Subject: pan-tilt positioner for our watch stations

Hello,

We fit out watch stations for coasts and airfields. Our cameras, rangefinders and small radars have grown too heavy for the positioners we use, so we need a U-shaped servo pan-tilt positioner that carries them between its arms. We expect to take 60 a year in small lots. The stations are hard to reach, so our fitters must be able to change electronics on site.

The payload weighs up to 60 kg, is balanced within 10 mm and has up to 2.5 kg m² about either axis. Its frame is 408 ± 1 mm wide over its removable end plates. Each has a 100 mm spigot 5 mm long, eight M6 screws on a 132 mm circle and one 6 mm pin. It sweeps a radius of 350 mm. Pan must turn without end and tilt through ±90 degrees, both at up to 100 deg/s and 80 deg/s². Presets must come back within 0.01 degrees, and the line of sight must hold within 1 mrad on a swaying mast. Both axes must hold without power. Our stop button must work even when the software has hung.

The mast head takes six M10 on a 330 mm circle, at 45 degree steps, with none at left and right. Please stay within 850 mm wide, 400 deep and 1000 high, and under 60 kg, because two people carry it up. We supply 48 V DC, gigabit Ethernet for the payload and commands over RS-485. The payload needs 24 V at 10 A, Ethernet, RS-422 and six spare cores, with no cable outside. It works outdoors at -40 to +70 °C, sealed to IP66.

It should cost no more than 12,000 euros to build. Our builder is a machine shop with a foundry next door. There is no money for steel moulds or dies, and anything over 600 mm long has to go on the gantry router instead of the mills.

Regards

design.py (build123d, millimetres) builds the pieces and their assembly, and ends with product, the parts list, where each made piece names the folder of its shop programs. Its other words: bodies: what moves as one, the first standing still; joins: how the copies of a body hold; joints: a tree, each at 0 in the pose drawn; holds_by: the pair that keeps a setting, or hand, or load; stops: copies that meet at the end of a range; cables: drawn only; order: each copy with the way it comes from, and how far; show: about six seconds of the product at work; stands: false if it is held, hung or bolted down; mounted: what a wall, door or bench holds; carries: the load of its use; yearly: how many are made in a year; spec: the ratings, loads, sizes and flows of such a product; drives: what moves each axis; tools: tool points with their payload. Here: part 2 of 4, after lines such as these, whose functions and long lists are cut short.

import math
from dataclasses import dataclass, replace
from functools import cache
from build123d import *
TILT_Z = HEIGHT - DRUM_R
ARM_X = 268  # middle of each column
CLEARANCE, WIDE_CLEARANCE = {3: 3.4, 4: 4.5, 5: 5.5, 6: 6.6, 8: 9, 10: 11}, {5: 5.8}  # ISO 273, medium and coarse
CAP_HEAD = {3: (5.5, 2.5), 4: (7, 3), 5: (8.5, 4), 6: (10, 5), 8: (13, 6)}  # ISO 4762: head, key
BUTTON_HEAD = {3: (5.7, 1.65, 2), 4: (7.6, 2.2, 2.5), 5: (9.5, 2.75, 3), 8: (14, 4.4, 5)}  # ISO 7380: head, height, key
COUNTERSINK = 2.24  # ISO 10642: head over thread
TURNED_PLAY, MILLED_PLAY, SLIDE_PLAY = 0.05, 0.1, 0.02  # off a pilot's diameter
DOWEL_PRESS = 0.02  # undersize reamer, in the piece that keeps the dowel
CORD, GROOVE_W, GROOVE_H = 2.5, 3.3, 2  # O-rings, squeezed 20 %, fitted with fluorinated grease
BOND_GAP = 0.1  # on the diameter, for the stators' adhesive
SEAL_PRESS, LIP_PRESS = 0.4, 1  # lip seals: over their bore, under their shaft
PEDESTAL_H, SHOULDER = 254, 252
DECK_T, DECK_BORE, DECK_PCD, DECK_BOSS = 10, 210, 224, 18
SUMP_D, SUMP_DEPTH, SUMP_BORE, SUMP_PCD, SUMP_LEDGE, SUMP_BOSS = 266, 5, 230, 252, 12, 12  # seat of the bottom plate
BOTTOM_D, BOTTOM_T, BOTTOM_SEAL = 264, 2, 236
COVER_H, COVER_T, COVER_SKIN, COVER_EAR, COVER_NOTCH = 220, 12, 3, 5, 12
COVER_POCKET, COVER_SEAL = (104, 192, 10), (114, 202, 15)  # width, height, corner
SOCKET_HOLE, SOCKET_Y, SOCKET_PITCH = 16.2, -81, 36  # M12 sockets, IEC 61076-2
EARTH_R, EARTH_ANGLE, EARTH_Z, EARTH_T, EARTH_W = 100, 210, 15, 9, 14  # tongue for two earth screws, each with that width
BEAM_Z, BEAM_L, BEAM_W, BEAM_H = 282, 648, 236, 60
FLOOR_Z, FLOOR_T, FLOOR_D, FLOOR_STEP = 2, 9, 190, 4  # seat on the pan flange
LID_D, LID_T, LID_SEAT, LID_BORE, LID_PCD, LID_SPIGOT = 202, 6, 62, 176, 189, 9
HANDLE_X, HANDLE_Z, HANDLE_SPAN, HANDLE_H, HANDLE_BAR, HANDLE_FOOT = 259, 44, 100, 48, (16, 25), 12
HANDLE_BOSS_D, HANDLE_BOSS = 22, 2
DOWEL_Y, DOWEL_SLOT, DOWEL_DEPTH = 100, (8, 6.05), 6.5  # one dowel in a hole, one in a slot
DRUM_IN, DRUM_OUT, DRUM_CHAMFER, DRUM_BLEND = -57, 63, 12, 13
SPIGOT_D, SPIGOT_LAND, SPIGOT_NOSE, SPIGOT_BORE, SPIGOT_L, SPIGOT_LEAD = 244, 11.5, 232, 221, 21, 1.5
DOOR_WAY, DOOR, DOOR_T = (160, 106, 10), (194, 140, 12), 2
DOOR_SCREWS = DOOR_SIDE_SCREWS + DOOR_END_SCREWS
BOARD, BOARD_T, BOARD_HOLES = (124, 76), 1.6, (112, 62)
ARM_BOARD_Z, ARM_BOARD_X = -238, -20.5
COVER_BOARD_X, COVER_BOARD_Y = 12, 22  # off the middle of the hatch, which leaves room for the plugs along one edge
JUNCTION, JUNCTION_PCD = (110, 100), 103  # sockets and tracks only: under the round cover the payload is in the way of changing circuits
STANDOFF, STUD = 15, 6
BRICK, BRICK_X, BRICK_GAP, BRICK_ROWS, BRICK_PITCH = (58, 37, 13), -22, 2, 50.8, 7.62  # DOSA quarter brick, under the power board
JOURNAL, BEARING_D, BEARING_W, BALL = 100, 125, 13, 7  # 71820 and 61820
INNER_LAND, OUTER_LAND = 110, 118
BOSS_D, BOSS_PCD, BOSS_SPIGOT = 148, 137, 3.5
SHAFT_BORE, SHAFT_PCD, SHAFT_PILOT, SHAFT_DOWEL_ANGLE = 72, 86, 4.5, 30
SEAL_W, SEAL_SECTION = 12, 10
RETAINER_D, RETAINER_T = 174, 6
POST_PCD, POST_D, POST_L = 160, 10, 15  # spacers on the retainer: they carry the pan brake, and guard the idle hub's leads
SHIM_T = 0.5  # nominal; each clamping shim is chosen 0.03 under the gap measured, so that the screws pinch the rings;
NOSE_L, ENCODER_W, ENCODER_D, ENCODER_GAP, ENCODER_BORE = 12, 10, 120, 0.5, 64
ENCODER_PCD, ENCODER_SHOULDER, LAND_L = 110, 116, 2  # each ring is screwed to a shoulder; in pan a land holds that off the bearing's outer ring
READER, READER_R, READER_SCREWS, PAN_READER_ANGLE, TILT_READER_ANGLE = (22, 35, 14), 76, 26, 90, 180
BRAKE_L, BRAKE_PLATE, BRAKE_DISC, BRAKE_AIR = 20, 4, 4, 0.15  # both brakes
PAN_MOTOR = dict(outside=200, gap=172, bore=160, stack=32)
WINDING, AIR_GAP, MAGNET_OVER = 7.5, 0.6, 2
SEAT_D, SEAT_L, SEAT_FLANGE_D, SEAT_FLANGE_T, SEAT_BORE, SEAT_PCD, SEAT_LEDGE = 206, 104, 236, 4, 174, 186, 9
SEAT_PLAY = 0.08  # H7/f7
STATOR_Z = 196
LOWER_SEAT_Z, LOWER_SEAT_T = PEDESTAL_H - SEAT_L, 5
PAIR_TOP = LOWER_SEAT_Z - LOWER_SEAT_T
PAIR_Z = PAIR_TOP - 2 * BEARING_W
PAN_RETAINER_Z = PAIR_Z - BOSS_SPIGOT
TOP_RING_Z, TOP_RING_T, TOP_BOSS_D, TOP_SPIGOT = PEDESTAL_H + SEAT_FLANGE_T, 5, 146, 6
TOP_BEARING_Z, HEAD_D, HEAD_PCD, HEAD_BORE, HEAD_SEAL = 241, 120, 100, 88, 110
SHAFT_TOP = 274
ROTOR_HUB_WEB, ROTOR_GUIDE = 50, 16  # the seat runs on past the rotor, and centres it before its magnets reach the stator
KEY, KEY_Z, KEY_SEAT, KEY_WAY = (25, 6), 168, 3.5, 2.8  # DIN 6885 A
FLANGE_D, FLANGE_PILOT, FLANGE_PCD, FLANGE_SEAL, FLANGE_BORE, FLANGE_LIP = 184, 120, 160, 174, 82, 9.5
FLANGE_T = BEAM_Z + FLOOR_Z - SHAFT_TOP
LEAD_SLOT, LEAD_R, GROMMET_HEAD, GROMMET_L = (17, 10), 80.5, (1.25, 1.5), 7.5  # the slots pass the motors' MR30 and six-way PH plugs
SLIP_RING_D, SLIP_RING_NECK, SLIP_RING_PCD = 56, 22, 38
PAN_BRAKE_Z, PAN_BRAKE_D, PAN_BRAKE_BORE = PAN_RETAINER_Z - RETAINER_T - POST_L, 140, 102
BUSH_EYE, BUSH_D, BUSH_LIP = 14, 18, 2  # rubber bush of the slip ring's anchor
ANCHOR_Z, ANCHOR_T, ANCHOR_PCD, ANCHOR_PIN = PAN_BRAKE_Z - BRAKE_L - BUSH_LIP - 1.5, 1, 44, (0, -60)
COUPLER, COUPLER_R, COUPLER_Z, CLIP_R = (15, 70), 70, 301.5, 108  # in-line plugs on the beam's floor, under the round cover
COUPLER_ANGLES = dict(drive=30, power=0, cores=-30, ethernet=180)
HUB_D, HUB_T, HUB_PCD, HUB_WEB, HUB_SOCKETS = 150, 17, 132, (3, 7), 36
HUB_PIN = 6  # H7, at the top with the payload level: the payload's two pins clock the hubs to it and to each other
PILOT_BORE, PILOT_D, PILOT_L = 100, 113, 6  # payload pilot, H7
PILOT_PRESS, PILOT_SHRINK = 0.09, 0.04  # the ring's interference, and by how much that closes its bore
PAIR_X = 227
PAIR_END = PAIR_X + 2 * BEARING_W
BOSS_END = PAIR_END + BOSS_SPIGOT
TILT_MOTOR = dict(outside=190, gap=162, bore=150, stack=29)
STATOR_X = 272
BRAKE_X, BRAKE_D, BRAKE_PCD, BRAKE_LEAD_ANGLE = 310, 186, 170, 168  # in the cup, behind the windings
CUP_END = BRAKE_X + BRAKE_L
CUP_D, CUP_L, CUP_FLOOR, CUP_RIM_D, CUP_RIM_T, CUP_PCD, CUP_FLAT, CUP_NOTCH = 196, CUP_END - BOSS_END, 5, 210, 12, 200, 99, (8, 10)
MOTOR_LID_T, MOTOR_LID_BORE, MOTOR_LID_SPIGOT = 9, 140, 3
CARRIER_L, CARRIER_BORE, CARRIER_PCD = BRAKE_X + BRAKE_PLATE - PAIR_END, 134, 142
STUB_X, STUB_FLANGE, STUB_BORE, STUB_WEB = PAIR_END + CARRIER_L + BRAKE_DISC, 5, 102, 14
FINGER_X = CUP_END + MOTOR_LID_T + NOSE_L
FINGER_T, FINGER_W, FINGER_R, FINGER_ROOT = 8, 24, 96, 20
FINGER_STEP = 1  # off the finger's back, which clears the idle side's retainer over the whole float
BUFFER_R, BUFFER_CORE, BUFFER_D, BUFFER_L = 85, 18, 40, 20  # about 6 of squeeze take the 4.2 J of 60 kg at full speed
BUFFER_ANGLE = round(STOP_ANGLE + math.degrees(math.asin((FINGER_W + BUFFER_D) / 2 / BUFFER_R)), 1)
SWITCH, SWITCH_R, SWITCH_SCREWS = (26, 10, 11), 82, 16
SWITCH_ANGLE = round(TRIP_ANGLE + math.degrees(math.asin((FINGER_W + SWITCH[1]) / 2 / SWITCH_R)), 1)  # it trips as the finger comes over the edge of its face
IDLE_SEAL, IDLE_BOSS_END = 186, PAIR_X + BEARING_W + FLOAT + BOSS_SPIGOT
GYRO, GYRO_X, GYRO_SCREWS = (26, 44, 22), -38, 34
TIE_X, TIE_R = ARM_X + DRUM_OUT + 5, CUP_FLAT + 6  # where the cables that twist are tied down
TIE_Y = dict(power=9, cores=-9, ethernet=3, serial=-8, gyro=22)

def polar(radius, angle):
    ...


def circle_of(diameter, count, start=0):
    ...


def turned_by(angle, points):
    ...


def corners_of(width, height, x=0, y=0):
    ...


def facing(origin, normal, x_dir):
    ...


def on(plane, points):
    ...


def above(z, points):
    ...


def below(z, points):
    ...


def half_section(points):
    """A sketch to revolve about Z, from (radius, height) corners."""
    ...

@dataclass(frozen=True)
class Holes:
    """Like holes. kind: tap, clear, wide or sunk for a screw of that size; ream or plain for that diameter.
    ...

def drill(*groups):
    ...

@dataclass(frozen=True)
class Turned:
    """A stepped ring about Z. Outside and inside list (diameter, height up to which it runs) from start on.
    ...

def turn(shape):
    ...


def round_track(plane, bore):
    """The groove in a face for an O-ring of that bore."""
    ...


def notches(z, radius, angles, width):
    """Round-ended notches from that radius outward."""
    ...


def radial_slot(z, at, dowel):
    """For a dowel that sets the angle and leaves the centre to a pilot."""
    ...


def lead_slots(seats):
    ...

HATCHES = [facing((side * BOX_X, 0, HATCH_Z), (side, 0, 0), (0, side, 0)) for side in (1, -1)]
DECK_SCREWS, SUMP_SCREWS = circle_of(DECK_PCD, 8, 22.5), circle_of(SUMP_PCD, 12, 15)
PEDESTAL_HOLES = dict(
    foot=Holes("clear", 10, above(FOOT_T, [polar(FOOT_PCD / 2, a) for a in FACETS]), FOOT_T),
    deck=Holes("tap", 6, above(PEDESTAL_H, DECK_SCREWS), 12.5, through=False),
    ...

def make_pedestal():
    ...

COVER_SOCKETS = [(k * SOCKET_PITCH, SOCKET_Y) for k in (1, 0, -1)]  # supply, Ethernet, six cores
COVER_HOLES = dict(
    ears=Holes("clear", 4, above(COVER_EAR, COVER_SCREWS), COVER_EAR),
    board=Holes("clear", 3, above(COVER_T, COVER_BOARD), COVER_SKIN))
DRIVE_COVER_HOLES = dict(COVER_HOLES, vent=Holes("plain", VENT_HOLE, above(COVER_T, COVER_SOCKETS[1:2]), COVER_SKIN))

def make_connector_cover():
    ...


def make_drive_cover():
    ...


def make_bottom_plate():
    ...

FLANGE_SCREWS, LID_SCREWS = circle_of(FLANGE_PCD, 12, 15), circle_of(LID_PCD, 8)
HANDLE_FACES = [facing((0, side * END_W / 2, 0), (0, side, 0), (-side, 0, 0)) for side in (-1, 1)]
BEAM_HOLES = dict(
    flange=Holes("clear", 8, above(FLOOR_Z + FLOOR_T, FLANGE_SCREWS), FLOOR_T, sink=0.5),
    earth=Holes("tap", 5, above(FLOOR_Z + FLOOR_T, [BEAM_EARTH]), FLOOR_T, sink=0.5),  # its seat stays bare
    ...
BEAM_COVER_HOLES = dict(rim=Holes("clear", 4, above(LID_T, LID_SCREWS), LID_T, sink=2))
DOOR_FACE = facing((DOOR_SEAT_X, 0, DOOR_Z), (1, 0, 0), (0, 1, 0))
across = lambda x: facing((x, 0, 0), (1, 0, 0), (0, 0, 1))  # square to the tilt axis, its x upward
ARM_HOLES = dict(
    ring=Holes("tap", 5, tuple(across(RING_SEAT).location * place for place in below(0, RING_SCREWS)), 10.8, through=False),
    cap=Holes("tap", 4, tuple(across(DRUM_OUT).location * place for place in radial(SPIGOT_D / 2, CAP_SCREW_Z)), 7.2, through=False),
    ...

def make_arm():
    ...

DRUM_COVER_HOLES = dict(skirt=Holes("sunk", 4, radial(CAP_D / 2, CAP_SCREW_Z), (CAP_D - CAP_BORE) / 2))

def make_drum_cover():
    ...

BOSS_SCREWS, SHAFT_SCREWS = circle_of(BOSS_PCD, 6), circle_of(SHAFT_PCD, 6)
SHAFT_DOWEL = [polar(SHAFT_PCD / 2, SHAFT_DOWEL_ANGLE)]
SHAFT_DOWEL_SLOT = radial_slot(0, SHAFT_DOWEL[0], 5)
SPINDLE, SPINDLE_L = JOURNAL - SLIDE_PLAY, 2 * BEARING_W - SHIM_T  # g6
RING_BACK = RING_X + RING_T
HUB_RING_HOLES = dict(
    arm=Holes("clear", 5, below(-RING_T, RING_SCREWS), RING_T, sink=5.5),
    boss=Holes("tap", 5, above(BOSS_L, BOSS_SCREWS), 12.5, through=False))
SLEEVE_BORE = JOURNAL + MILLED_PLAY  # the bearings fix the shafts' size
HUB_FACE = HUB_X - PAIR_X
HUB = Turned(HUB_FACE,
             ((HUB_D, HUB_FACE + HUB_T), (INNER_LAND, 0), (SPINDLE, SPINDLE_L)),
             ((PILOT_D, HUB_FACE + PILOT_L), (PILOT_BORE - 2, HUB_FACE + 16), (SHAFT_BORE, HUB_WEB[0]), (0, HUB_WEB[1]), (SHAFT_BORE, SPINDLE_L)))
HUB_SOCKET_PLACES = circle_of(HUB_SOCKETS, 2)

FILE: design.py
HUB_HOLES = dict(
    payload=Holes("tap", 6, below(HUB_FACE, circle_of(HUB_PCD, 8, 22.5)), 12, through=False),
    pin=Holes("ream", HUB_PIN, below(HUB_FACE, [(HUB_PCD / 2, 0)]), 8, through=False),
    sockets=Holes("plain", SOCKET_HOLE, below(HUB_WEB[0], HUB_SOCKET_PLACES), HUB_WEB[1] - HUB_WEB[0]),
    end=Holes("tap", 5, above(SPINDLE_L, SHAFT_SCREWS), 11.5, through=False),
    dowel=Holes("ream", 5 - DOWEL_PRESS, above(SPINDLE_L, SHAFT_DOWEL), 6, through=False))


def make_hub():
    with BuildPart() as hub:
        turn(HUB)
        drill(*HUB_HOLES.values())
    return hub.part


PILOT_RING = Turned(0, ((PILOT_D + PILOT_PRESS, PILOT_L),), ((PILOT_BORE + PILOT_SHRINK, PILOT_L),))


def make_pilot_ring():
    with BuildPart() as ring:
        turn(PILOT_RING)
    return ring.part


tangential = lambda radius, angles: [Rot(0, 0, angle) * Pos(radius, 0) * Rot(0, 0, 90) for angle in angles]
CUP_BORE = TILT_MOTOR["outside"] + BOND_GAP
MOTOR_LID_SCREWS = [polar(CUP_PCD / 2, angle) for angle in range(-150, 180, 30) if abs(angle) != 120]  # none under the buffers or at the flat
MOTOR_CUP = Turned(-BOSS_SPIGOT,
                   ((BEARING_D - MILLED_PLAY, 0), (CUP_D, CUP_L - CUP_RIM_T), (CUP_RIM_D, CUP_L)),
                   ((OUTER_LAND, CUP_FLOOR), (TILT_MOTOR["outside"] - 4, STATOR_X - BOSS_END), (CUP_BORE, CUP_L)))
CUP_LEADS = tangential(LEAD_R + 3, (160, 200))
CUP_LEAD_NOTCH = notches(CUP_L, CUP_BORE / 2 - CUP_NOTCH[0] / 2, [BRAKE_LEAD_ANGLE], CUP_NOTCH[0])
MOTOR_CUP_HOLES = dict(
    boss=Holes("clear", 5, above(CUP_FLOOR, BOSS_SCREWS), CUP_FLOOR),
    lid=Holes("tap", 4, above(CUP_L, MOTOR_LID_SCREWS), 8, through=False))


def make_motor_cup():
    with BuildPart() as cup:
        turn(MOTOR_CUP)
        split(bisect_by=Plane.YZ.offset(-CUP_FLAT))  # way for the cables past the rim
        extrude(lead_slots(CUP_LEADS), amount=CUP_FLOOR, mode=Mode.SUBTRACT)
        extrude(CUP_LEAD_NOTCH, amount=-CUP_NOTCH[1], mode=Mode.SUBTRACT)  # for the brake's lead
        drill(*MOTOR_CUP_HOLES.values())
    return cup.part


READER_HOLES = [(READER_R, side * READER_SCREWS / 2) for side in (1, -1)]
SWITCH_HOLES = [(SWITCH_R + side * SWITCH_SCREWS / 2, 0) for side in (1, -1)]
BRAKE_SCREWS, BUFFERS = circle_of(BRAKE_PCD, 6, 30), [polar(BUFFER_R, side * BUFFER_ANGLE) for side in (1, -1)]
MOTOR_LID = Turned(-MOTOR_LID_SPIGOT, ((CUP_BORE - MILLED_PLAY, 0), (CUP_RIM_D, MOTOR_LID_T)), ((BRAKE_D + MILLED_PLAY, 0), (MOTOR_LID_BORE, MOTOR_LID_T)))
MOTOR_LID_HOLES = dict(
    cup=Holes("clear", 4, above(MOTOR_LID_T, MOTOR_LID_SCREWS), MOTOR_LID_T),
    brake=Holes("clear", 4, above(MOTOR_LID_T, BRAKE_SCREWS), MOTOR_LID_T),
    buffers=Holes("tap", 8, above(MOTOR_LID_T, BUFFERS), MOTOR_LID_T),
    sensors=Holes("tap", 3, above(MOTOR_LID_T, turned_by(TILT_READER_ANGLE, READER_HOLES) + turned_by(SWITCH_ANGLE, SWITCH_HOLES) + turned_by(-SWITCH_ANGLE, SWITCH_HOLES)), MOTOR_LID_T))


def make_motor_lid():
    """Carries the brake inside, and the encoder's reader, the limit switches and the stops outside."""
    with BuildPart() as lid:
        turn(MOTOR_LID)
        split(bisect_by=Plane.YZ.offset(-CUP_FLAT))
        drill(*MOTOR_LID_HOLES.values())
    return lid.part


DISC_HOLES = circle_of(CARRIER_PCD, 12)
DISC_DOWEL, DISC_SCREWS = DISC_HOLES[:1], DISC_HOLES[1:]
ROTOR_SHOULDER = STATOR_X - MAGNET_OVER - PAIR_END
CLAMP_T = 10  # under the heads of the screws that clamp the inner rings
ROTOR_CARRIER = Turned(-SHAFT_PILOT,
                       ((SHAFT_BORE - TURNED_PLAY, 0), (INNER_LAND, ROTOR_SHOULDER - 3), (TILT_MOTOR["bore"] + 4, ROTOR_SHOULDER), (TILT_MOTOR["bore"] - TURNED_PLAY, CARRIER_L)),
                       ((ENCODER_BORE, CLAMP_T), (SHAFT_PCD + 13, ROTOR_SHOULDER + 2), (CARRIER_BORE, CARRIER_L)),
                       relief=(TILT_MOTOR["bore"] - 6, ROTOR_SHOULDER + 4, CARRIER_L - 14))
ROTOR_CARRIER_HOLES = dict(
    shaft=Holes("clear", 5, above(CLAMP_T, SHAFT_SCREWS), CLAMP_T),
    disc=Holes("tap", 4, above(CARRIER_L, DISC_SCREWS), 9.5, through=False))
STUB_DOWEL_SLOT = radial_slot(CARRIER_L, DISC_DOWEL[0], 4)


def make_rotor_carrier():
    with BuildPart() as carrier:
        turn(ROTOR_CARRIER)
        extrude(SHAFT_DOWEL_SLOT, amount=DOWEL_DEPTH, mode=Mode.SUBTRACT)
        extrude(STUB_DOWEL_SLOT, amount=-DOWEL_DEPTH, mode=Mode.SUBTRACT)
        drill(*ROTOR_CARRIER_HOLES.values())
    return carrier.part


STUB_L = FINGER_X - STUB_X
TILT_STUB = Turned(-BRAKE_DISC - 3,
                   ((CARRIER_BORE - TURNED_PLAY, 0), (TILT_MOTOR["bore"], STUB_FLANGE), (ENCODER_SHOULDER, STUB_L - ENCODER_W), (JOURNAL - TURNED_PLAY, STUB_L)),
                   ((CARRIER_BORE - 8, 0), (STUB_BORE, STUB_L - STUB_WEB), (SHAFT_BORE, STUB_L)))
ENCODER_SCREWS = circle_of(ENCODER_PCD, 6, 30)
TILT_STUB_HOLES = dict(
    carrier=Holes("clear", 4, above(STUB_FLANGE, DISC_SCREWS), STUB_FLANGE),
    carrier_dowel=Holes("ream", 4 - DOWEL_PRESS, above(STUB_FLANGE, DISC_DOWEL), STUB_FLANGE),
    ring=Holes("tap", 3, above(STUB_L - ENCODER_W, ENCODER_SCREWS), 7, through=False),
    end=Holes("tap", 5, above(STUB_L, SHAFT_SCREWS), 9.5, through=False),
    dowel=replace(HUB_HOLES["dowel"], places=above(STUB_L, SHAFT_DOWEL)))


def make_tilt_stub():
    """Carries the encoder's ring and the stop finger on the motor's own shaft, and clamps the brake's disc."""
    with BuildPart() as stub:
        turn(TILT_STUB)
        drill(*TILT_STUB_HOLES.values())
    return stub.part


POSTS = circle_of(POST_PCD, 4, 45)
GUARDS = POSTS[1:3]
GUARD_ANGLE = round(math.degrees(math.atan2(*GUARDS[0][::-1]) - math.asin((FINGER_W + POST_D) / POST_PCD)), 1)
RETAINER = Turned(-BOSS_SPIGOT, ((BEARING_D - TURNED_PLAY, 0), (RETAINER_D, RETAINER_T)), ((OUTER_LAND, RETAINER_T),))
RETAINER_HOLES = dict(
    boss=Holes("sunk", 5, above(RETAINER_T, BOSS_SCREWS), RETAINER_T),
    posts=Holes("tap", 5, above(RETAINER_T, POSTS), RETAINER_T),
    reader=Holes("tap", 3, above(RETAINER_T, turned_by(PAN_READER_ANGLE, READER_HOLES)), RETAINER_T))


def make_bearing_retainer():
    with BuildPart() as retainer:
        turn(RETAINER)
        drill(*RETAINER_HOLES.values())
    return retainer.part


def shim(bore, outside, holes):
    with BuildPart() as ring:
        with BuildSketch():
            Circle(outside / 2)
            Circle(bore / 2, mode=Mode.SUBTRACT)
            with Locations(*holes):
                Circle(CLEARANCE[5] / 2, mode=Mode.SUBTRACT)
        extrude(amount=SHIM_T)
    return ring.part


def make_bearing_shim():
    """Sets the pinch on the outer rings."""
    return shim(BEARING_D + 0.5, BOSS_D, BOSS_SCREWS)


def make_shaft_shim():
    """Sets the pinch on the inner rings."""
    return shim(SHAFT_BORE + 0.5, JOURNAL - 1, SHAFT_SCREWS + SHAFT_DOWEL)


ENCODER_HUB_L = NOSE_L + ENCODER_W
PAN_DISC_SCREWS = circle_of(SHAFT_PCD, 6, 30)
ENCODER_HUB = Turned(-SHAFT_PILOT,
                     ((SHAFT_BORE - TURNED_PLAY, 0), (INNER_LAND, LAND_L), (ENCODER_SHOULDER, NOSE_L), (JOURNAL - TURNED_PLAY, ENCODER_HUB_L)),
                     ((ENCODER_BORE, ENCODER_HUB_L),))
ENCODER_HUB_HOLES = dict(
    shaft=Holes("clear", 5, above(ENCODER_HUB_L, SHAFT_SCREWS), ENCODER_HUB_L, sink=ENCODER_HUB_L - CLAMP_T),
    ring=replace(TILT_STUB_HOLES["ring"], places=above(NOSE_L, ENCODER_SCREWS)),
    disc=Holes("tap", 4, above(ENCODER_HUB_L, PAN_DISC_SCREWS), 9.5, through=False))


def make_encoder_hub():
    with BuildPart() as hub:
        turn(ENCODER_HUB)
        extrude(SHAFT_DOWEL_SLOT, amount=DOWEL_DEPTH, mode=Mode.SUBTRACT)
        drill(*ENCODER_HUB_HOLES.values())
    return hub.part


GYRO_HOLES = [(GYRO_X, side * GYRO_SCREWS / 2) for side in (1, -1)]
STOP_FINGER_HOLES = dict(
    shaft=Holes("sunk", 5, above(FINGER_T, SHAFT_SCREWS), FINGER_T),
    dowel=Holes("ream", 5, above(FINGER_T, SHAFT_DOWEL), FINGER_T),
    gyro=Holes("tap", 3, above(FINGER_T, GYRO_HOLES), FINGER_T))


def finger_outline():
    with BuildSketch() as outline:
        Circle(INNER_LAND / 2)
        Rectangle(FINGER_R, FINGER_W, align=(Align.MIN, Align.CENTER))
        fillet(outline.vertices().group_by(Axis.X)[-1], 2)
        fillet(outline.vertices().filter_by(lambda v: 0 < v.X < INNER_LAND / 2), FINGER_ROOT)
        Circle(ENCODER_BORE / 2, mode=Mode.SUBTRACT)
    return outline.sketch


def make_stop_finger():
    """On the driven side it trips the switches and meets the buffers. On the idle side it clamps the bearing and carries the gyro,
    and meets its guard posts only when the bare hub is turned by hand."""
    with BuildPart() as finger:
        extrude(finger_outline(), amount=FINGER_T)
        r = INNER_LAND / 2 + 1
        revolve(half_section([(r, -1), (FINGER_R + 2, -1), (FINGER_R + 2, FINGER_STEP), (r, FINGER_STEP)]), Axis.Z, mode=Mode.SUBTRACT)
        drill(*STOP_FINGER_HOLES.values())
    return finger.part


# ================================================================ pan unit
SEAT_SCREWS, HEAD_SCREWS = circle_of(SEAT_PCD, 6), circle_of(HEAD_PCD, 8, 22.5)
HEAD_DOWEL, JUNCTION_POSTS = [polar(HEAD_PCD / 2, 0)], circle_of(JUNCTION_PCD, 4, 45)
STATOR_BORE = PAN_MOTOR["outside"] + BOND_GAP
MOTOR_SEAT = Turned(-SEAT_L,
                    ((SEAT_D - 4, STATOR_Z - PEDESTAL_H - 4), (SEAT_D, -DECK_T), (DECK_BORE - MILLED_PLAY, 0), (SEAT_FLANGE_D, SEAT_FLANGE_T)),
                    ((SEAT_BORE, SEAT_LEDGE - SEAT_L), (PAN_MOTOR["outside"] - 4, STATOR_Z - PEDESTAL_H), (STATOR_BORE, SEAT_FLANGE_T)),
                    groove=(DECK_BORE - MILLED_PLAY, -7))
MOTOR_SEAT_HOLES = dict(
    deck=Holes("clear", 6, above(SEAT_FLANGE_T, DECK_SCREWS), SEAT_FLANGE_T),
    lower=Holes("tap", 5, below(-SEAT_L, SEAT_SCREWS), SEAT_LEDGE))


def make_motor_seat():
    with BuildPart() as seat:
        turn(MOTOR_SEAT)
        drill(*MOTOR_SEAT_HOLES.values())
    return seat.part


LOWER_END = PAN_RETAINER_Z + SHIM_T - LOWER_SEAT_Z
SEAT_LEADS = tangential(LEAD_R, (-20, 20))
LOWER_SEAT = Turned(LOWER_END, ((BOSS_D, -LOWER_SEAT_T), (SEAT_D - 4, 0), (SEAT_BORE - SEAT_PLAY, 3)), ((BEARING_D, -LOWER_SEAT_T), (OUTER_LAND, 3)))
LOWER_SEAT_HOLES = dict(
    seat=Holes("clear", 5, below(-LOWER_SEAT_T, SEAT_SCREWS), LOWER_SEAT_T),
    boss=Holes("tap", 5, below(LOWER_END, BOSS_SCREWS), 12.5, through=False))


def make_lower_seat():
    with BuildPart() as seat:
        turn(LOWER_SEAT)
        extrude(lead_slots(SEAT_LEADS), amount=LOWER_SEAT_T, both=True, mode=Mode.SUBTRACT)
        drill(*LOWER_SEAT_HOLES.values())
    return seat.part


TOP_RING = Turned(TOP_BEARING_Z - 1 - TOP_RING_Z,
                  ((BEARING_D + 10, -TOP_SPIGOT), (STATOR_BORE - TURNED_PLAY, 0), (SEAT_FLANGE_D, TOP_RING_T), (TOP_BOSS_D, SEAL_W)),
                  ((BEARING_D + SLIDE_PLAY, 0), (HEAD_D + 2 * SEAL_SECTION, SEAL_W)),  # the bearing finds its height, then is bonded
                  groove=(STATOR_BORE - TURNED_PLAY, -4.5))
TOP_RING_HOLES = dict(deck=Holes("clear", 6, above(TOP_RING_T, DECK_SCREWS), TOP_RING_T))


def make_top_ring():
    with BuildPart() as ring:
        turn(TOP_RING)
        drill(*TOP_RING_HOLES.values())
    return ring.part


SHAFT_L, SHAFT_SHOULDER = SHAFT_TOP - PAIR_Z, TOP_BEARING_Z + BEARING_W - PAIR_Z
PAN_SHAFT = Turned(SHIM_T, ((SPINDLE, SHAFT_SHOULDER), (INNER_LAND, SHAFT_SHOULDER + 2), (HEAD_D, SHAFT_L)), ((SHAFT_BORE, 18), (HEAD_BORE, SHAFT_L)))
KEY_FLOOR = facing((JOURNAL / 2 - KEY_SEAT, 0, KEY_Z - PAIR_Z), (1, 0, 0), (0, 0, 1))
PAN_SHAFT_HOLES = dict(
    head=Holes("tap", 6, above(SHAFT_L, HEAD_SCREWS), 12, through=False),
    head_dowel=Holes("ream", 5 - DOWEL_PRESS, above(SHAFT_L, HEAD_DOWEL), 6, through=False),
    end=Holes("tap", 5, below(SHIM_T, SHAFT_SCREWS), 11.5, through=False),
    end_dowel=Holes("ream", 5 - DOWEL_PRESS, below(SHIM_T, [polar(SHAFT_PCD / 2, -SHAFT_DOWEL_ANGLE)]), 6, through=False))


def make_pan_shaft():
    with BuildPart() as shaft:
        turn(PAN_SHAFT)
        with BuildSketch(KEY_FLOOR):
            SlotOverall(*KEY)
        extrude(amount=KEY[1], mode=Mode.SUBTRACT)
        extrude(round_track(Plane.XY.offset(SHAFT_L), HEAD_SEAL), amount=-GROOVE_H, mode=Mode.SUBTRACT)
        drill(*PAN_SHAFT_HOLES.values())
    return shaft.part


PAN_ROTOR_SHOULDER = STATOR_Z - MAGNET_OVER - PAIR_TOP
ROTOR_HUB_L = PAN_ROTOR_SHOULDER + PAN_MOTOR["stack"] + 2 * MAGNET_OVER + ROTOR_GUIDE
ROTOR_HUB = Turned(0,
                   ((INNER_LAND, 12), (INNER_LAND + 2, PAN_ROTOR_SHOULDER - 4), (PAN_MOTOR["bore"] + 4, PAN_ROTOR_SHOULDER), (PAN_MOTOR["bore"] - TURNED_PLAY, ROTOR_HUB_L)),
                   ((SLEEVE_BORE, ROTOR_HUB_WEB), (PAN_MOTOR["bore"] - 6, ROTOR_HUB_L)))


def make_rotor_hub():
    with BuildPart() as hub:
        turn(ROTOR_HUB)
        with BuildSketch():
            Rectangle(JOURNAL / 2 + KEY_WAY, KEY[1], align=(Align.MIN, Align.CENTER))
        extrude(amount=ROTOR_HUB_WEB, mode=Mode.SUBTRACT)
    return hub.part


SPACER_Z = PAIR_TOP + ROTOR_HUB_WEB
SHAFT_SPACER = Turned(0, ((INNER_LAND, TOP_BEARING_Z - SPACER_Z),), ((SLEEVE_BORE, TOP_BEARING_Z - SPACER_Z),))


def make_shaft_spacer():
    with BuildPart() as spacer:
        turn(SHAFT_SPACER)
    return spacer.part


FLANGE_TOP, FLANGE_WEB, FLANGE_SOCKET = FLANGE_T + FLOOR_T, 5, 3
SLIP_RING_SCREWS = circle_of(SLIP_RING_PCD, 3)
PAN_FLANGE = Turned(-FLANGE_LIP, ((FLANGE_D, FLANGE_T), (FLANGE_PILOT - MILLED_PLAY, FLANGE_TOP)),
                    ((TOP_BOSS_D + 2, -FLANGE_SOCKET), (HEAD_D + MILLED_PLAY, 0), (SLIP_RING_NECK, FLANGE_WEB), (FLANGE_BORE, FLANGE_TOP)))
PAN_FLANGE_HOLES = dict(
    shaft=Holes("clear", 6, above(FLANGE_TOP, HEAD_SCREWS), FLANGE_TOP, sink=FLANGE_TOP - CLAMP_T),
    dowel=Holes("ream", 5, below(0, HEAD_DOWEL), 6.5, through=False),
    beam=Holes("tap", 8, above(FLANGE_T, FLANGE_SCREWS), 13.5, through=False),
    breather=Holes("plain", 5, above(FLANGE_WEB, [(-FLANGE_BORE / 2 + 8, 0)]), FLANGE_WEB),  # lets the yoke breathe through the pedestal's vent
    slip_ring=Holes("clear", 4, above(FLANGE_WEB, SLIP_RING_SCREWS), FLANGE_WEB),
    posts=Holes("tap", 3, above(FLANGE_TOP, JUNCTION_POSTS), 7.5, through=False))


def make_pan_flange():
    with BuildPart() as flange:
        turn(PAN_FLANGE)
        extrude(round_track(Plane.XY.offset(FLANGE_T), FLANGE_SEAL), amount=-GROOVE_H, mode=Mode.SUBTRACT)
        drill(*PAN_FLANGE_HOLES.values())
    return flange.part


ANCHOR_SCREWS = circle_of(ANCHOR_PCD, 2)

def make_slip_ring_anchor():
    """One thin leg whose eye sits on a rubber bush: it keeps the housing from turning, and lets it follow the shaft's run-out."""
    with BuildPart() as anchor:
        with BuildSketch():
            Circle(SLIP_RING_D / 2)
            SlotCenterPoint(Vector(ANCHOR_PIN) / 2, ANCHOR_PIN, BUSH_D + 4)
            Circle(13, mode=Mode.SUBTRACT)
            with Locations(ANCHOR_PIN):
                Circle(BUSH_EYE / 2, mode=Mode.SUBTRACT)
            with Locations(*ANCHOR_SCREWS):
                Circle(CLEARANCE[4] / 2, mode=Mode.SUBTRACT)
        extrude(amount=ANCHOR_T)
    return anchor.part


# ================================================================ bare boards
# +in, on/off, -in, -out, +out: place and diameter of each pin; the brick hangs under the board, so from its pins' side they run clockwise
BRICK_PINS = [((i * BRICK_ROWS / 2, j * BRICK_PITCH), 1 if i > 0 else 1.5) for i, j in ((1, 1), (1, 0), (1, -1), (-1, -1), (-1, 1))]
PIN_PLAY = 0.3


def bare_board(size, holes, pins=()):
    with BuildPart() as board:
        with BuildSketch():
            RectangleRounded(*size, 3)
            with Locations(*holes):
                Circle(1.6, mode=Mode.SUBTRACT)
            for (x, y), d in pins:
                with Locations((BRICK_X + x, y)):
                    Circle((d + PIN_PLAY) / 2, mode=Mode.SUBTRACT)
        extrude(amount=BOARD_T)
    return board.part


def make_power_board():
    return bare_board(BOARD, corners_of(*BOARD_HOLES), BRICK_PINS)


def make_servo_board():
    return bare_board(BOARD, corners_of(*BOARD_HOLES))


def make_controller_board():
    return bare_board(BOARD, corners_of(*BOARD_HOLES))


def make_junction_board():
    return bare_board(JUNCTION, JUNCTION_POSTS)


# ================================================================ bought parts
UP = (Align.CENTER, Align.CENTER, Align.MIN)


@cache
def make_screw(standard, d, length):
    tip = [(d / 2, 0.5 - length), (d / 2 - 0.5, -length), (0, -length)]
    if standard == "ISO4762":
        head, key = CAP_HEAD[d]
        top, outline = d, [(0, d), (0.45 * head, d), (head / 2, 0.9 * d), (head / 2, 0), (d / 2, 0)]
    elif standard == "ISO7380":
        head, top, key = BUTTON_HEAD[d]
        outline = [(0, top), (0.22 * head, top), (0.45 * head, 0.4 * top), (head / 2, 0.15 * top), (head / 2, 0), (d / 2, 0)]
    else:
        head, top, key = COUNTERSINK * d, 0, BUTTON_HEAD[d][2]
        outline = [(0, 0), (head / 2, 0), (d / 2, (d - head) / 2)]
    with BuildPart() as screw:
        revolve(half_section(outline + tip), Axis.Z)
        with BuildSketch(Plane.XY.offset(top)):
            RegularPolygon(key / 2, 6, major_radius=False)
        extrude(amount=-0.45 * d, mode=Mode.SUBTRACT)
    return screw.part


def make_tube(bore, outside, length):
    with BuildPart() as tube:
        Cylinder(outside / 2, length, align=UP)
        Cylinder(bore / 2, length, align=UP, mode=Mode.SUBTRACT)
    return tube.part


def make_dowel(d, length):
    with BuildPart() as pin:
        Cylinder(d / 2, length, align=UP)
        chamfer(pin.edges().filter_by(GeomType.CIRCLE), 0.1 * d)
    return pin.part


def make_key():
    with BuildPart() as key:
        with BuildSketch():
            SlotOverall(*KEY)
        extrude(amount=KEY[1])
        chamfer(key.edges().filter_by(Axis.Z, reverse=True), 0.3)
    return key.part


def make_standoff(stud=0):
    with BuildPart() as standoff:
        with BuildSketch():
            RegularPolygon(5.5 / 2, 6, major_radius=False, rotation=30)
        extrude(amount=STANDOFF)
        with Locations((0, 0, STANDOFF - (STUD if stud else STANDOFF))):
            Cylinder(1.5, STANDOFF, align=UP, mode=Mode.SUBTRACT)
        if stud:
            with Locations((0, 0, -stud)):
                Cylinder(1.5, stud, align=UP)
    return standoff.part


def make_o_ring(bore):
    with BuildPart() as ring:
        Torus((bore + CORD) / 2, CORD / 2)
    return ring.part


def make_cord_ring(width, height, corner):
    """An O-ring as it lies in an oblong groove."""
    with BuildPart() as ring:
        with BuildSketch(mode=Mode.PRIVATE) as track:
            RectangleRounded(width, height, corner)
        path = track.wire()
        with BuildSketch(Plane(path @ 0, z_dir=path % 0)):
            Circle(CORD / 2)
        sweep(path=path)
    return ring.part


def make_lip_seal(shaft):
    """Free of bore and shaft; its dust lip lies on z = 0."""
    r, h, w = shaft / 2, SEAL_SECTION + SEAL_PRESS / 2, SEAL_W
    with BuildPart() as seal:
        revolve(half_section([(r + h - 0.5, 0), (r + h, 1), (r + h, w - 1), (r + h - 0.5, w), (r + h - 2.5, w), (r + h - 2.5, 3), (r + 3.5, 3), (r + 3.5, w - 1),
                              (r + 2.5, w - 1), (r - LIP_PRESS / 2, w - 3.5), (r + 1.8, 3), (r, 1), (r + 0.6, 0)]), Axis.Z)
    return seal.part


def make_bearing_ring(outer):
    middle = (JOURNAL + BEARING_D) / 2
    with BuildPart() as ring:
        turn(Turned(0, ((BEARING_D if outer else middle - 4, BEARING_W),), ((middle + 4 if outer else JOURNAL, BEARING_W),)))
        with Locations((0, 0, BEARING_W / 2)):
            Torus(middle / 2, BALL / 2 + (0 if outer else 0.05), mode=Mode.ADD if outer else Mode.SUBTRACT)
    return ring.part


def make_ring(bore, outside, length):
    with BuildPart() as ring:
        turn(Turned(0, ((outside, length),), ((bore, length),)))
    return ring.part


def make_stator(outside, gap, bore, stack):
    return make_ring(gap, outside, stack)


def make_windings(outside, gap, bore, stack):
    with BuildPart() as windings:
        for low in (-WINDING, stack):
            turn(Turned(low, ((outside - 6, low + WINDING),), ((gap + 2.6, low + WINDING),)))
    return windings.part


def make_rotor(outside, gap, bore, stack):
    return make_ring(bore, gap - 2 * AIR_GAP, stack + 2 * MAGNET_OVER)


BRAKE_BORE, BRAKE_RIM = TILT_MOTOR["bore"] + 4, 10
BRAKE_FIXING = Holes("tap", 4, above(BRAKE_L, BRAKE_SCREWS), 8, through=False)
PAN_BRAKE_FIXING = Holes("clear", 5, above(BRAKE_PLATE, POSTS), BRAKE_PLATE)
ANCHOR_FIXING = Holes("tap", 5, above(BRAKE_L, [ANCHOR_PIN]), 7, through=False)
PAN_DISC_FOOT = PAN_BRAKE_Z - PAIR_Z + ENCODER_HUB_L
PAN_DISC_FIXING = Holes("clear", 4, above(PAN_DISC_FOOT + BRAKE_DISC, PAN_DISC_SCREWS), BRAKE_DISC)


def brake_ring(bore, outside):
    return Turned(0, ((outside, BRAKE_L),), ((bore, BRAKE_L),), relief=(outside - BRAKE_RIM + 2, BRAKE_PLATE - BRAKE_AIR, BRAKE_PLATE + BRAKE_DISC + BRAKE_AIR))


def make_brake_body():
    with BuildPart() as body:
        turn(brake_ring(BRAKE_BORE, BRAKE_D))
        drill(BRAKE_FIXING)
    return body.part


def make_brake_disc():
    with BuildPart() as disc:
        add(make_tube(CARRIER_BORE, BRAKE_D - BRAKE_RIM, BRAKE_DISC))
        drill(Holes("clear", 4, above(BRAKE_DISC, DISC_HOLES), BRAKE_DISC))
    return disc.part


def make_pan_brake_body():
    with BuildPart() as body:
        turn(brake_ring(PAN_BRAKE_BORE, PAN_BRAKE_D))
        with BuildSketch():
            with PolarLocations((POST_PCD - POST_D) / 2, len(POSTS), 45):
                SlotCenterToCenter(POST_D, POST_D + 4)
            Circle(PAN_BRAKE_D / 2 - 1, mode=Mode.SUBTRACT)
        extrude(amount=BRAKE_PLATE)
        drill(PAN_BRAKE_FIXING, ANCHOR_FIXING)
    return body.part


def make_pan_brake_disc():
    hub, top = PAN_BRAKE_BORE - 4, BRAKE_PLATE + BRAKE_DISC
    with BuildPart() as disc:
        turn(Turned(PAN_DISC_FOOT - 3, ((ENCODER_BORE - TURNED_PLAY, PAN_DISC_FOOT), (hub, BRAKE_PLATE), (PAN_BRAKE_D - BRAKE_RIM, top)),
                    ((SLIP_RING_D + 4, PAN_DISC_FOOT + BRAKE_DISC), (hub - 3, top))))
        drill(PAN_DISC_FIXING)
    return disc.part


ENCODER_FIXING = Holes("clear", 3, above(ENCODER_W, ENCODER_SCREWS), ENCODER_W, sink=3.5)


def make_encoder_ring():
    with BuildPart() as ring:
        add(make_ring(JOURNAL, ENCODER_D, ENCODER_W))
        drill(ENCODER_FIXING)
    return ring.part


def make_encoder_reader():
    with BuildPart() as reader:
        with Locations((ENCODER_D / 2 + ENCODER_GAP, 0)):
            Box(*READER, align=(Align.MIN, Align.CENTER, Align.MIN))
        fillet(reader.edges().filter_by(Axis.Z), 2)
        drill(Holes("clear", 3, above(READER[2], READER_HOLES), READER[2]))
    return reader.part


SWITCH_FIXING = Holes("clear", 3, above(SWITCH[2], SWITCH_HOLES), SWITCH[2], sink=4)
GYRO_FIXING = Holes("clear", 3, above(GYRO[2], GYRO_HOLES), GYRO[2], sink=GYRO[2] - 5)


def make_limit_switch():
    with BuildPart() as switch:
        with Locations((SWITCH_R, 0)):
            Box(*SWITCH, align=UP)
        drill(SWITCH_FIXING)
    return switch.part


def make_gyro():
    with BuildPart() as gyro:
        with Locations((GYRO_X, 0)):
            Box(*GYRO, align=UP)
        fillet(gyro.edges().filter_by(Axis.Z), 3)
        drill(GYRO_FIXING)
    return gyro.part


SLIP_RING_HEAD, SLIP_RING_GAP = 9, 1
SLIP_RING_L = SHAFT_TOP - SLIP_RING_HEAD - SLIP_RING_GAP - ANCHOR_Z


def make_slip_ring_housing():
    with BuildPart() as housing:
        turn(Turned(0, ((SLIP_RING_D, SLIP_RING_L),), ((0, SLIP_RING_L - 20), (SLIP_RING_NECK + 0.1, SLIP_RING_L))))
        drill(Holes("tap", 4, below(0, ANCHOR_SCREWS), 8.5, through=False))
    return housing.part


def make_slip_ring_rotor():
    with BuildPart() as rotor:
        turn(Turned(-SLIP_RING_HEAD - 20, ((SLIP_RING_NECK, -SLIP_RING_HEAD), (SLIP_RING_PCD + 12, 0), (SLIP_RING_NECK - 0.1, FLANGE_WEB)), ((0, FLANGE_WEB),)))
        drill(Holes("tap", 4, above(0, SLIP_RING_SCREWS), SLIP_RING_HEAD))
    return rotor.part


SOCKET_TAIL, NUT_T = 13, 3


def make_socket(thread, front):
    """A panel socket: its flange bears on z = 0, the plug comes from +z. Its pins and the O-ring in its flange aren't drawn"""
    with BuildPart() as socket:
        turn(Turned(-SOCKET_TAIL, ((thread, 0), (thread + 4, front)), ((0, front - 3), (thread - 4, front))))
        with Locations((0, 0, front - 3)):
            Cylinder(thread / 2 - 3.8, 2.5, align=UP)
    return socket.part


def make_socket_nut(thread):
    with BuildPart() as nut:
        with BuildSketch():
            RegularPolygon((thread + 3) / 2, 6, major_radius=False)
            Circle(thread / 2, mode=Mode.SUBTRACT)
        extrude(amount=-NUT_T)
    return nut.part


def make_vent():
    with BuildPart() as vent:
        turn(Turned(-SOCKET_TAIL, ((12, 0), (17, 6)), ((0, 6),)))
    return vent.part


def make_grommet():
    """Slit, so that it goes round a lead that has its plug on. Its head bears on z = 0."""
    with BuildPart() as grommet:
        for more, height in ((SEAL_PRESS, -GROMMET_L), (2 * GROMMET_HEAD[0], GROMMET_HEAD[1])):
            with BuildSketch():
                SlotOverall(LEAD_SLOT[0] + more, LEAD_SLOT[1] + more)
                Circle(6.5 / 2, mode=Mode.SUBTRACT)
            extrude(amount=height)
    return grommet.part


def make_anchor_bush():
    with BuildPart() as bush:
        for d, low, high in ((BUSH_D, -BUSH_LIP, 0), (BUSH_EYE + SEAL_PRESS, 0, ANCHOR_T), (BUSH_D, ANCHOR_T, ANCHOR_T + BUSH_LIP)):
            with Locations((0, 0, low)):
                add(make_tube(POST_D - SEAL_PRESS, d, high - low))
    return bush.part


LUG_T, LUG_D, LUG_L = 0.8, 9.5, 18


def make_earth_lug():
    """Its teeth aren't drawn"""
    with BuildPart() as lug:
        add(make_tube(5.3, LUG_D, LUG_T))
        with BuildSketch(Plane.XZ):
            Polygon((3.5, 0), (4.4, 0), (5, 0.7), (9, 0.7), (9, 0.7 + LUG_T), (4.6, 0.7 + LUG_T), (4, LUG_T), (3.5, LUG_T), align=None)
        extrude(amount=1.6, both=True)
        with BuildSketch(Plane.YZ.offset(8)):
            with Locations((0, 2.7)):
                Circle(2.1)
        extrude(amount=LUG_L - 8)
    return lug.part


def make_coupler():
    """Plug and socket, mated, with the coupling nut between them."""
    d, length = COUPLER
    with BuildPart() as coupler:
        turn(Turned(0, ((d - 5, 8), (d - 1, length / 2 - 12), (d, length / 2 + 12), (d - 1, length - 8), (d - 5, length)), ((0, length),)))
    return coupler.part


def make_coupler_clip():
    """About the coupler's axis; its foot lies on the beam's floor."""
    with BuildPart() as clip:
        with Locations((0, 0, BEAM_Z + FLOOR_Z + FLOOR_T - FLOOR_STEP - COUPLER_Z)):
            Box(16, 16, 4.5, align=UP)
        with BuildSketch(Plane.YZ):
            Circle(COUPLER[0] / 2 + 1.2)
            Circle(COUPLER[0] / 2, mode=Mode.SUBTRACT)
        extrude(amount=2.5, both=True)
    return clip.part


def make_tie_mount():
    """About the cable's axis; its foot lies on the bore of the drum's spigot."""
    with BuildPart() as mount:
        with Locations((5, 0, -5)):
            Box(14, 8, 4)
        with Locations((0, 0, TIE_R)):
            Cylinder(SPIGOT_BORE / 2, 30, rotation=(0, 90, 0), mode=Mode.INTERSECT)
        with BuildSketch(Plane.YZ):
            Circle(3.6)
            Circle(2.6, mode=Mode.SUBTRACT)
        extrude(amount=2, both=True)
    return mount.part


def make_block(length, width, height):
    with BuildPart() as block:
        Box(length, width, height, align=UP)
    return block.part


def make_converter():
    """The shoulders of its pins bear on the board."""
    with BuildPart() as brick:
        Box(*BRICK[:2], BRICK[2] - BRICK_GAP, align=UP)
        for at, d in BRICK_PINS:
            with Locations((*at, BRICK[2] - BRICK_GAP)):
                Cylinder(d / 2 + 1, BRICK_GAP, align=UP)
                Cylinder(d / 2, BRICK_GAP + BOARD_T + 1, align=UP)
    return brick.part


HANDLE_FIXING = Holes("clear", 6, above(HANDLE_H, [(side * HANDLE_SPAN / 2, 0) for side in (-1, 1)]), HANDLE_H, sink=HANDLE_H - HANDLE_FOOT)


def make_handle():
    half, rise = HANDLE_SPAN / 2, HANDLE_H - HANDLE_BAR[0] / 2
    with BuildPart() as handle:
        with BuildLine(Plane.XZ) as bow:
            FilletPolyline((-half, 0), (-half, rise), (half, rise), (half, 0), radius=20)
        with BuildSketch(Plane((-half, 0, 0))):
            RectangleRounded(*HANDLE_BAR, 7)
        sweep(path=bow.wire())
        with Locations((-half, 0), (half, 0)):
            Cone(HANDLE_BOSS_D / 2 - 0.5, HANDLE_BAR[0] / 2 - 0.5, 18, align=UP)
        drill(HANDLE_FIXING)
    return handle.part


# ================================================================ where things stand
RIGHT, LEFT = SIDES = Location(), Rot(0, 0, 180)
ARMS = [side * Pos(ARM_X, 0, TILT_Z) for side in SIDES]
BEAM = Pos(0, 0, BEAM_Z)
DRIVE_COVER, CONNECTOR_COVER = COVERS = [hatch.location for hatch in HATCHES]
up = lambda z: Pos(0, 0, z)
down = lambda z: Pos(0, 0, z) * Rot(180, 0, 0)
out = lambda side, x: side * Pos(0, 0, TILT_Z) * across(x).location
both = lambda x: [out(side, x) for side in SIDES]
spread = lambda places, inner: [place * seat for place in places for seat in inner]

RETAINERS = [down(PAN_RETAINER_Z), out(LEFT, IDLE_BOSS_END)]
RETAINER_FACES = [place * up(RETAINER_T) for place in RETAINERS]
PAN_CLAMP, PAN_BRAKE = down(PAIR_Z), down(PAN_BRAKE_Z)
LID_FACE = out(RIGHT, CUP_END + MOTOR_LID_T)
ENCODER_RINGS = [PAN_CLAMP * up(NOSE_L), out(RIGHT, FINGER_X - ENCODER_W)]
READERS = [RETAINER_FACES[0] * Rot(0, 0, PAN_READER_ANGLE), LID_FACE * Rot(0, 0, TILT_READER_ANGLE)]
SWITCHES = [LID_FACE * Rot(0, 0, side * SWITCH_ANGLE) for side in (1, -1)]
FINGERS = [out(RIGHT, FINGER_X), out(LEFT, PAIR_END)]
STOPS = spread([LID_FACE], above(0, BUFFERS))
BRAKE_POSTS, ANCHOR_POST, GUARD_POSTS = spread(RETAINER_FACES[:1], above(0, POSTS)), PAN_BRAKE * ANCHOR_FIXING.places[0], spread(RETAINER_FACES[1:], above(0, GUARDS))
ANGULAR = [up(PAIR_Z + BEARING_W), up(PAIR_Z), out(RIGHT, PAIR_X), out(RIGHT, PAIR_X + BEARING_W)]
RADIAL = [up(TOP_BEARING_Z), out(LEFT, PAIR_X)]
DOORS = [arm * DOOR_FACE.location for arm in ARMS]
HANDLES = [BEAM * place for face in HANDLE_FACES for place in on(face.offset(HANDLE_BOSS), [(-HANDLE_X, HANDLE_Z), (HANDLE_X, HANDLE_Z)])]
HUB_SOCKET_SEATS = spread(both(PAIR_X), HUB_HOLES["sockets"].places)
PANEL_SEATS = spread([CONNECTOR_COVER], above(COVER_T, COVER_SOCKETS))
VENT = DRIVE_COVER * DRIVE_COVER_HOLES["vent"].places[0]
# the walls that carry the four like-sized boards, z toward the board: pan servo, power, tilt servo, controller
BOARD_WALLS = [*[cover * Pos(COVER_BOARD_X, COVER_BOARD_Y, COVER_T - COVER_SKIN) * Rot(180, 0, 0) * Rot(0, 0, 90) for cover in COVERS],
               *[arm * facing((ARM_BOARD_X, 0, ARM_BOARD_Z), (1, 0, 0), (0, 1, 0)).location for arm in ARMS]]
BOARDS = [wall * up(STANDOFF) for wall in BOARD_WALLS]
JUNCTION_PLACE = up(SHAFT_TOP + FLANGE_TOP + STANDOFF)
WASHER_T, PAD_FREE = 2, 2.5
SHAFT_ENDS = [place * up(-SHIM_T) for place in (down(PAIR_Z), *both(PAIR_END))]
BEARING_SHIMS = [down(PAN_RETAINER_Z + SHIM_T), out(RIGHT, BOSS_END - SHIM_T)]
GROMMETS = [wall * seat * Rot(180, 0, 0) for wall, seats in ((up(PAIR_TOP), SEAT_LEADS), (out(RIGHT, BOSS_END), CUP_LEADS)) for seat in seats]
# earth leads: from the supply socket, to the slip ring, from the slip ring
LUGS = [*[seat * Rot(0, 0, 180 - EARTH_ANGLE) for seat in PEDESTAL_HOLES["earth"].seats], BEAM * BEAM_HOLES["earth"].seats[0] * Rot(0, 0, -90)]
COUPLERS = {name: Rot(0, 0, angle) * facing((COUPLER_R, 0, COUPLER_Z), (1, 0, 0), (0, 0, 1)).location for name, angle in COUPLER_ANGLES.items()}
CLIPS = [Rot(0, 0, angle) * Pos(CLIP_R, 0, COUPLER_Z) for angle in COUPLER_ANGLES.values()]
TIES = [side * Pos(TIE_X, 0, TILT_Z) * Rot(math.degrees(math.asin(y / TIE_R)), 0, 0) * up(-TIE_R) for side, y in zip((RIGHT, RIGHT, LEFT, LEFT, LEFT), TIE_Y.values())]
IN_GROOVE = up(CORD / 2 - GROOVE_H)  # an O-ring under a face that looks along z
groove_of = lambda shape: up(shape.groove[1] + GROOVE_W / 2)
root_of = lambda shape: round(shape.groove[0] - 2 * GROOVE_H, 1)


@dataclass(frozen=True)
class Screws:
    standard: str
    d: int
    length: int
    body: str
    places: list
    sealing: bool = False

    def copies(self):
        return [place * make_screw(self.standard, self.d, self.length) for place in self.places]


CAP, BUTTON, SUNK = "ISO4762", "ISO7380", "ISO10642"  # A4 stainless, all set with medium thread locker
# only the standoffs' screws pass through a wall: they have an O-ring under the head, which isn't drawn
SCREWS = {
    "Deck screw": Screws(CAP, 6, 20, "pedestal", spread([up(TOP_RING_Z)], TOP_RING_HOLES["deck"].seats)),
    "Bottom screw": Screws(BUTTON, 4, 8, "pedestal", below(SUMP_DEPTH - BOTTOM_T, SUMP_SCREWS)),
    "Side cover screw": Screws(CAP, 4, 12, "pedestal", spread(COVERS, COVER_HOLES["ears"].seats)),
    "Cover standoff screw": Screws(BUTTON, 3, 8, "pedestal", spread(COVERS, COVER_HOLES["board"].seats), sealing=True),
    "Cover board screw": Screws(BUTTON, 3, 6, "pedestal", spread(BOARDS[:2], above(BOARD_T, corners_of(*BOARD_HOLES)))),
    "Lower seat screw": Screws(CAP, 5, 12, "pedestal", spread([up(LOWER_SEAT_Z)], LOWER_SEAT_HOLES["seat"].seats)),
    "Pan retainer screw": Screws(SUNK, 5, 16, "pedestal", spread(RETAINERS[:1], RETAINER_HOLES["boss"].seats)),
    "Pan reader screw": Screws(CAP, 3, 20, "pedestal", spread(READERS[:1], above(READER[2], READER_HOLES))),
    "Pan brake screw": Screws(CAP, 5, 25, "pedestal", spread([PAN_BRAKE], PAN_BRAKE_FIXING.seats)),
    "Anchor post screw": Screws(CAP, 5, 20, "pedestal", [ANCHOR_POST * up(POST_L)]),
    "Pedestal earth screw": Screws(CAP, 5, 8, "pedestal", spread(LUGS[:2], [up(LUG_T)])),
    "Anchor screw": Screws(CAP, 4, 8, "pedestal", spread([down(ANCHOR_Z)], above(ANCHOR_T, ANCHOR_SCREWS))),
    "Pan clamp screw": Screws(CAP, 5, 20, "yoke", spread([PAN_CLAMP], ENCODER_HUB_HOLES["shaft"].seats)),
    "Pan encoder screw": Screws(CAP, 3, 12, "yoke", spread(ENCODER_RINGS[:1], ENCODER_FIXING.seats)),
    "Pan disc screw": Screws(CAP, 4, 12, "yoke", spread([PAN_BRAKE], PAN_DISC_FIXING.seats)),
    "Beam earth screw": Screws(CAP, 5, 8, "yoke", spread(LUGS[2:], [up(LUG_T)])),
    "Flange screw": Screws(CAP, 6, 20, "yoke", spread([up(SHAFT_TOP)], PAN_FLANGE_HOLES["shaft"].seats)),
    "Slip ring screw": Screws(CAP, 4, 12, "yoke", spread([up(SHAFT_TOP)], PAN_FLANGE_HOLES["slip_ring"].seats)),
    "Beam screw": Screws(CAP, 8, 20, "yoke", spread([BEAM], BEAM_HOLES["flange"].seats)),
    "Junction screw": Screws(BUTTON, 3, 6, "yoke", spread([JUNCTION_PLACE], above(BOARD_T, JUNCTION_POSTS))),
    "Beam cover screw": Screws(BUTTON, 4, 10, "yoke", spread([BEAM * up(LID_SEAT)], BEAM_COVER_HOLES["rim"].seats)),
    "Handle screw": Screws(CAP, 6, 20, "yoke", spread(HANDLES, HANDLE_FIXING.seats)),
    "Arm bolt": Screws(CAP, 6, 20, "yoke", spread(ARMS, ARM_HOLES["bolts"].seats)),
    "Arm cover screw": Screws(CAP, 4, 8, "yoke", spread(DOORS, above(DOOR_T, DOOR_SCREWS))),
    "Arm standoff screw": Screws(BUTTON, 3, 10, "yoke", spread(ARMS, ARM_HOLES["board"].seats), sealing=True),
    "Arm board screw": Screws(BUTTON, 3, 6, "yoke", spread(BOARDS[2:], above(BOARD_T, corners_of(*BOARD_HOLES)))),
    "Hub ring screw": Screws(CAP, 5, 16, "yoke", spread(both(RING_BACK), HUB_RING_HOLES["arm"].seats)),
    "Drum cover screw": Screws(SUNK, 4, 10, "yoke", spread(both(ARM_X + DRUM_OUT), DRUM_COVER_HOLES["skirt"].seats)),
    "Motor cup screw": Screws(CAP, 5, 16, "yoke", spread([out(RIGHT, BOSS_END)], MOTOR_CUP_HOLES["boss"].seats)),
    "Motor lid screw": Screws(CAP, 4, 16, "yoke", spread([out(RIGHT, CUP_END)], MOTOR_LID_HOLES["cup"].seats)),
    "Brake screw": Screws(CAP, 4, 16, "yoke", spread([out(RIGHT, CUP_END)], MOTOR_LID_HOLES["brake"].seats)),
    "Tilt reader screw": Screws(CAP, 3, 20, "yoke", spread(READERS[1:], above(READER[2], READER_HOLES))),
    "Switch screw": Screws(CAP, 3, 12, "yoke", spread(SWITCHES, SWITCH_FIXING.seats)),
    "Stop screw": Screws(BUTTON, 8, 30, "yoke", spread(STOPS, [up(BUFFER_L + WASHER_T)])),
    "Idle retainer screw": Screws(SUNK, 5, 16, "yoke", spread(RETAINERS[1:], RETAINER_HOLES["boss"].seats)),
    "Guard screw": Screws(CAP, 5, 25, "yoke", spread(GUARD_POSTS, [up(POST_L)])),
    "Carrier screw": Screws(CAP, 5, 20, "driven hub", spread([out(RIGHT, PAIR_END)], ROTOR_CARRIER_HOLES["shaft"].seats)),
    "Brake disc screw": Screws(CAP, 4, 16, "driven hub", spread([out(RIGHT, STUB_X)], TILT_STUB_HOLES["carrier"].seats)),
    "Tilt encoder screw": Screws(CAP, 3, 12, "driven hub", spread(ENCODER_RINGS[1:], ENCODER_FIXING.seats)),
    "Finger screw": Screws(SUNK, 5, 16, "driven hub", spread(FINGERS[:1], STOP_FINGER_HOLES["shaft"].seats)),
    "Idle clamp screw": Screws(SUNK, 5, 16, "idle hub", spread(FINGERS[1:], STOP_FINGER_HOLES["shaft"].seats)),
    "Gyro screw": Screws(CAP, 3, 10, "idle hub", spread([FINGERS[1] * up(FINGER_T)], GYRO_FIXING.seats)),
}

if __name__ == "__main__":
    arm, hub, pilot_ring, drum_cover = make_arm(), make_hub(), make_pilot_ring(), make_drum_cover()
    retainer, finger, servo_board = make_bearing_retainer(), make_stop_finger(), make_servo_board()
    outer_ring, inner_ring, handle, standoff = make_bearing_ring(True), make_bearing_ring(False), make_handle(), make_standoff()
    assembly = Compound(children=[
        Location() * make_pedestal(),  # Pedestal-1
        DRIVE_COVER * make_drive_cover(),  # Drive cover-1
        CONNECTOR_COVER * make_connector_cover(),  # Connector cover-1
        *[cover * up(GROOVE_H - CORD / 2) * make_cord_ring(*COVER_SEAL) for cover in COVERS],  # Side cover seal
        up(SUMP_DEPTH - BOTTOM_T) * make_bottom_plate(),  # Bottom plate-1
        down(SUMP_DEPTH) * IN_GROOVE * make_o_ring(BOTTOM_SEAL),  # Bottom seal-1
        PANEL_SEATS[0] * make_socket(20, 18),  # Supply socket-1
        PANEL_SEATS[0] * up(-COVER_SKIN) * make_socket_nut(20),  # Supply socket nut-1
        PANEL_SEATS[1] * make_socket(16, 12),  # Ethernet socket-1
        PANEL_SEATS[2] * make_socket(16, 12),  # Six-core socket-1
        HUB_SOCKET_SEATS[0] * make_socket(16, 4),  # Payload six-core socket-1
        HUB_SOCKET_SEATS[1] * make_socket(16, 4),  # Payload power socket-1
        HUB_SOCKET_SEATS[2] * make_socket(16, 4),  # Payload serial socket-1
        HUB_SOCKET_SEATS[3] * make_socket(16, 4),  # Payload Ethernet socket-1
        *[seat * make_socket_nut(16) for seat in spread(PANEL_SEATS[1:], [up(-COVER_SKIN)]) + spread(HUB_SOCKET_SEATS, [up(HUB_WEB[0] - HUB_WEB[1])])],  # Socket nut
        VENT * make_vent(),  # Vent-1
        VENT * up(-COVER_SKIN) * make_socket_nut(12),  # Vent nut-1
        *[place * standoff for place in spread(BOARD_WALLS, above(0, corners_of(*BOARD_HOLES)))],  # Standoff
        *[place * servo_board for place in BOARDS[::2]],  # Servo board
        BOARDS[1] * make_power_board(),  # Power board-1
        BOARDS[1] * Pos(BRICK_X, 0, -BRICK[2]) * make_converter(),  # Converter-1
        BOARD_WALLS[1] * Pos(BRICK_X, 0) * make_block(*BRICK[:2], PAD_FREE),  # Thermal pad-1
        BOARDS[3] * make_controller_board(),  # Controller board-1

        up(PEDESTAL_H) * make_motor_seat(),  # Motor seat-1
        up(PEDESTAL_H) * groove_of(MOTOR_SEAT) * make_o_ring(root_of(MOTOR_SEAT)),  # Motor seat seal-1
        up(STATOR_Z) * make_stator(**PAN_MOTOR),  # Pan stator-1
        up(STATOR_Z) * make_windings(**PAN_MOTOR),  # Pan windings-1
        up(STATOR_Z - MAGNET_OVER) * make_rotor(**PAN_MOTOR),  # Pan rotor-1
        up(LOWER_SEAT_Z) * make_lower_seat(),  # Lower seat-1
        up(TOP_RING_Z) * make_top_ring(),  # Top ring-1
        up(TOP_RING_Z) * groove_of(TOP_RING) * make_o_ring(root_of(TOP_RING)),  # Top ring seal-1
        down(TOP_RING_Z + SEAL_W) * make_lip_seal(HEAD_D),  # Pan lip seal-1
        *[place * outer_ring for place in ANGULAR],  # Angular bearing outer ring
        *[place * inner_ring for place in ANGULAR],  # Angular bearing inner ring
        *[place * outer_ring for place in RADIAL],  # Radial bearing outer ring
        *[place * inner_ring for place in RADIAL],  # Radial bearing inner ring
        *[place * retainer for place in RETAINERS],  # Bearing retainer
        PAN_CLAMP * make_encoder_hub(),  # Encoder hub-1
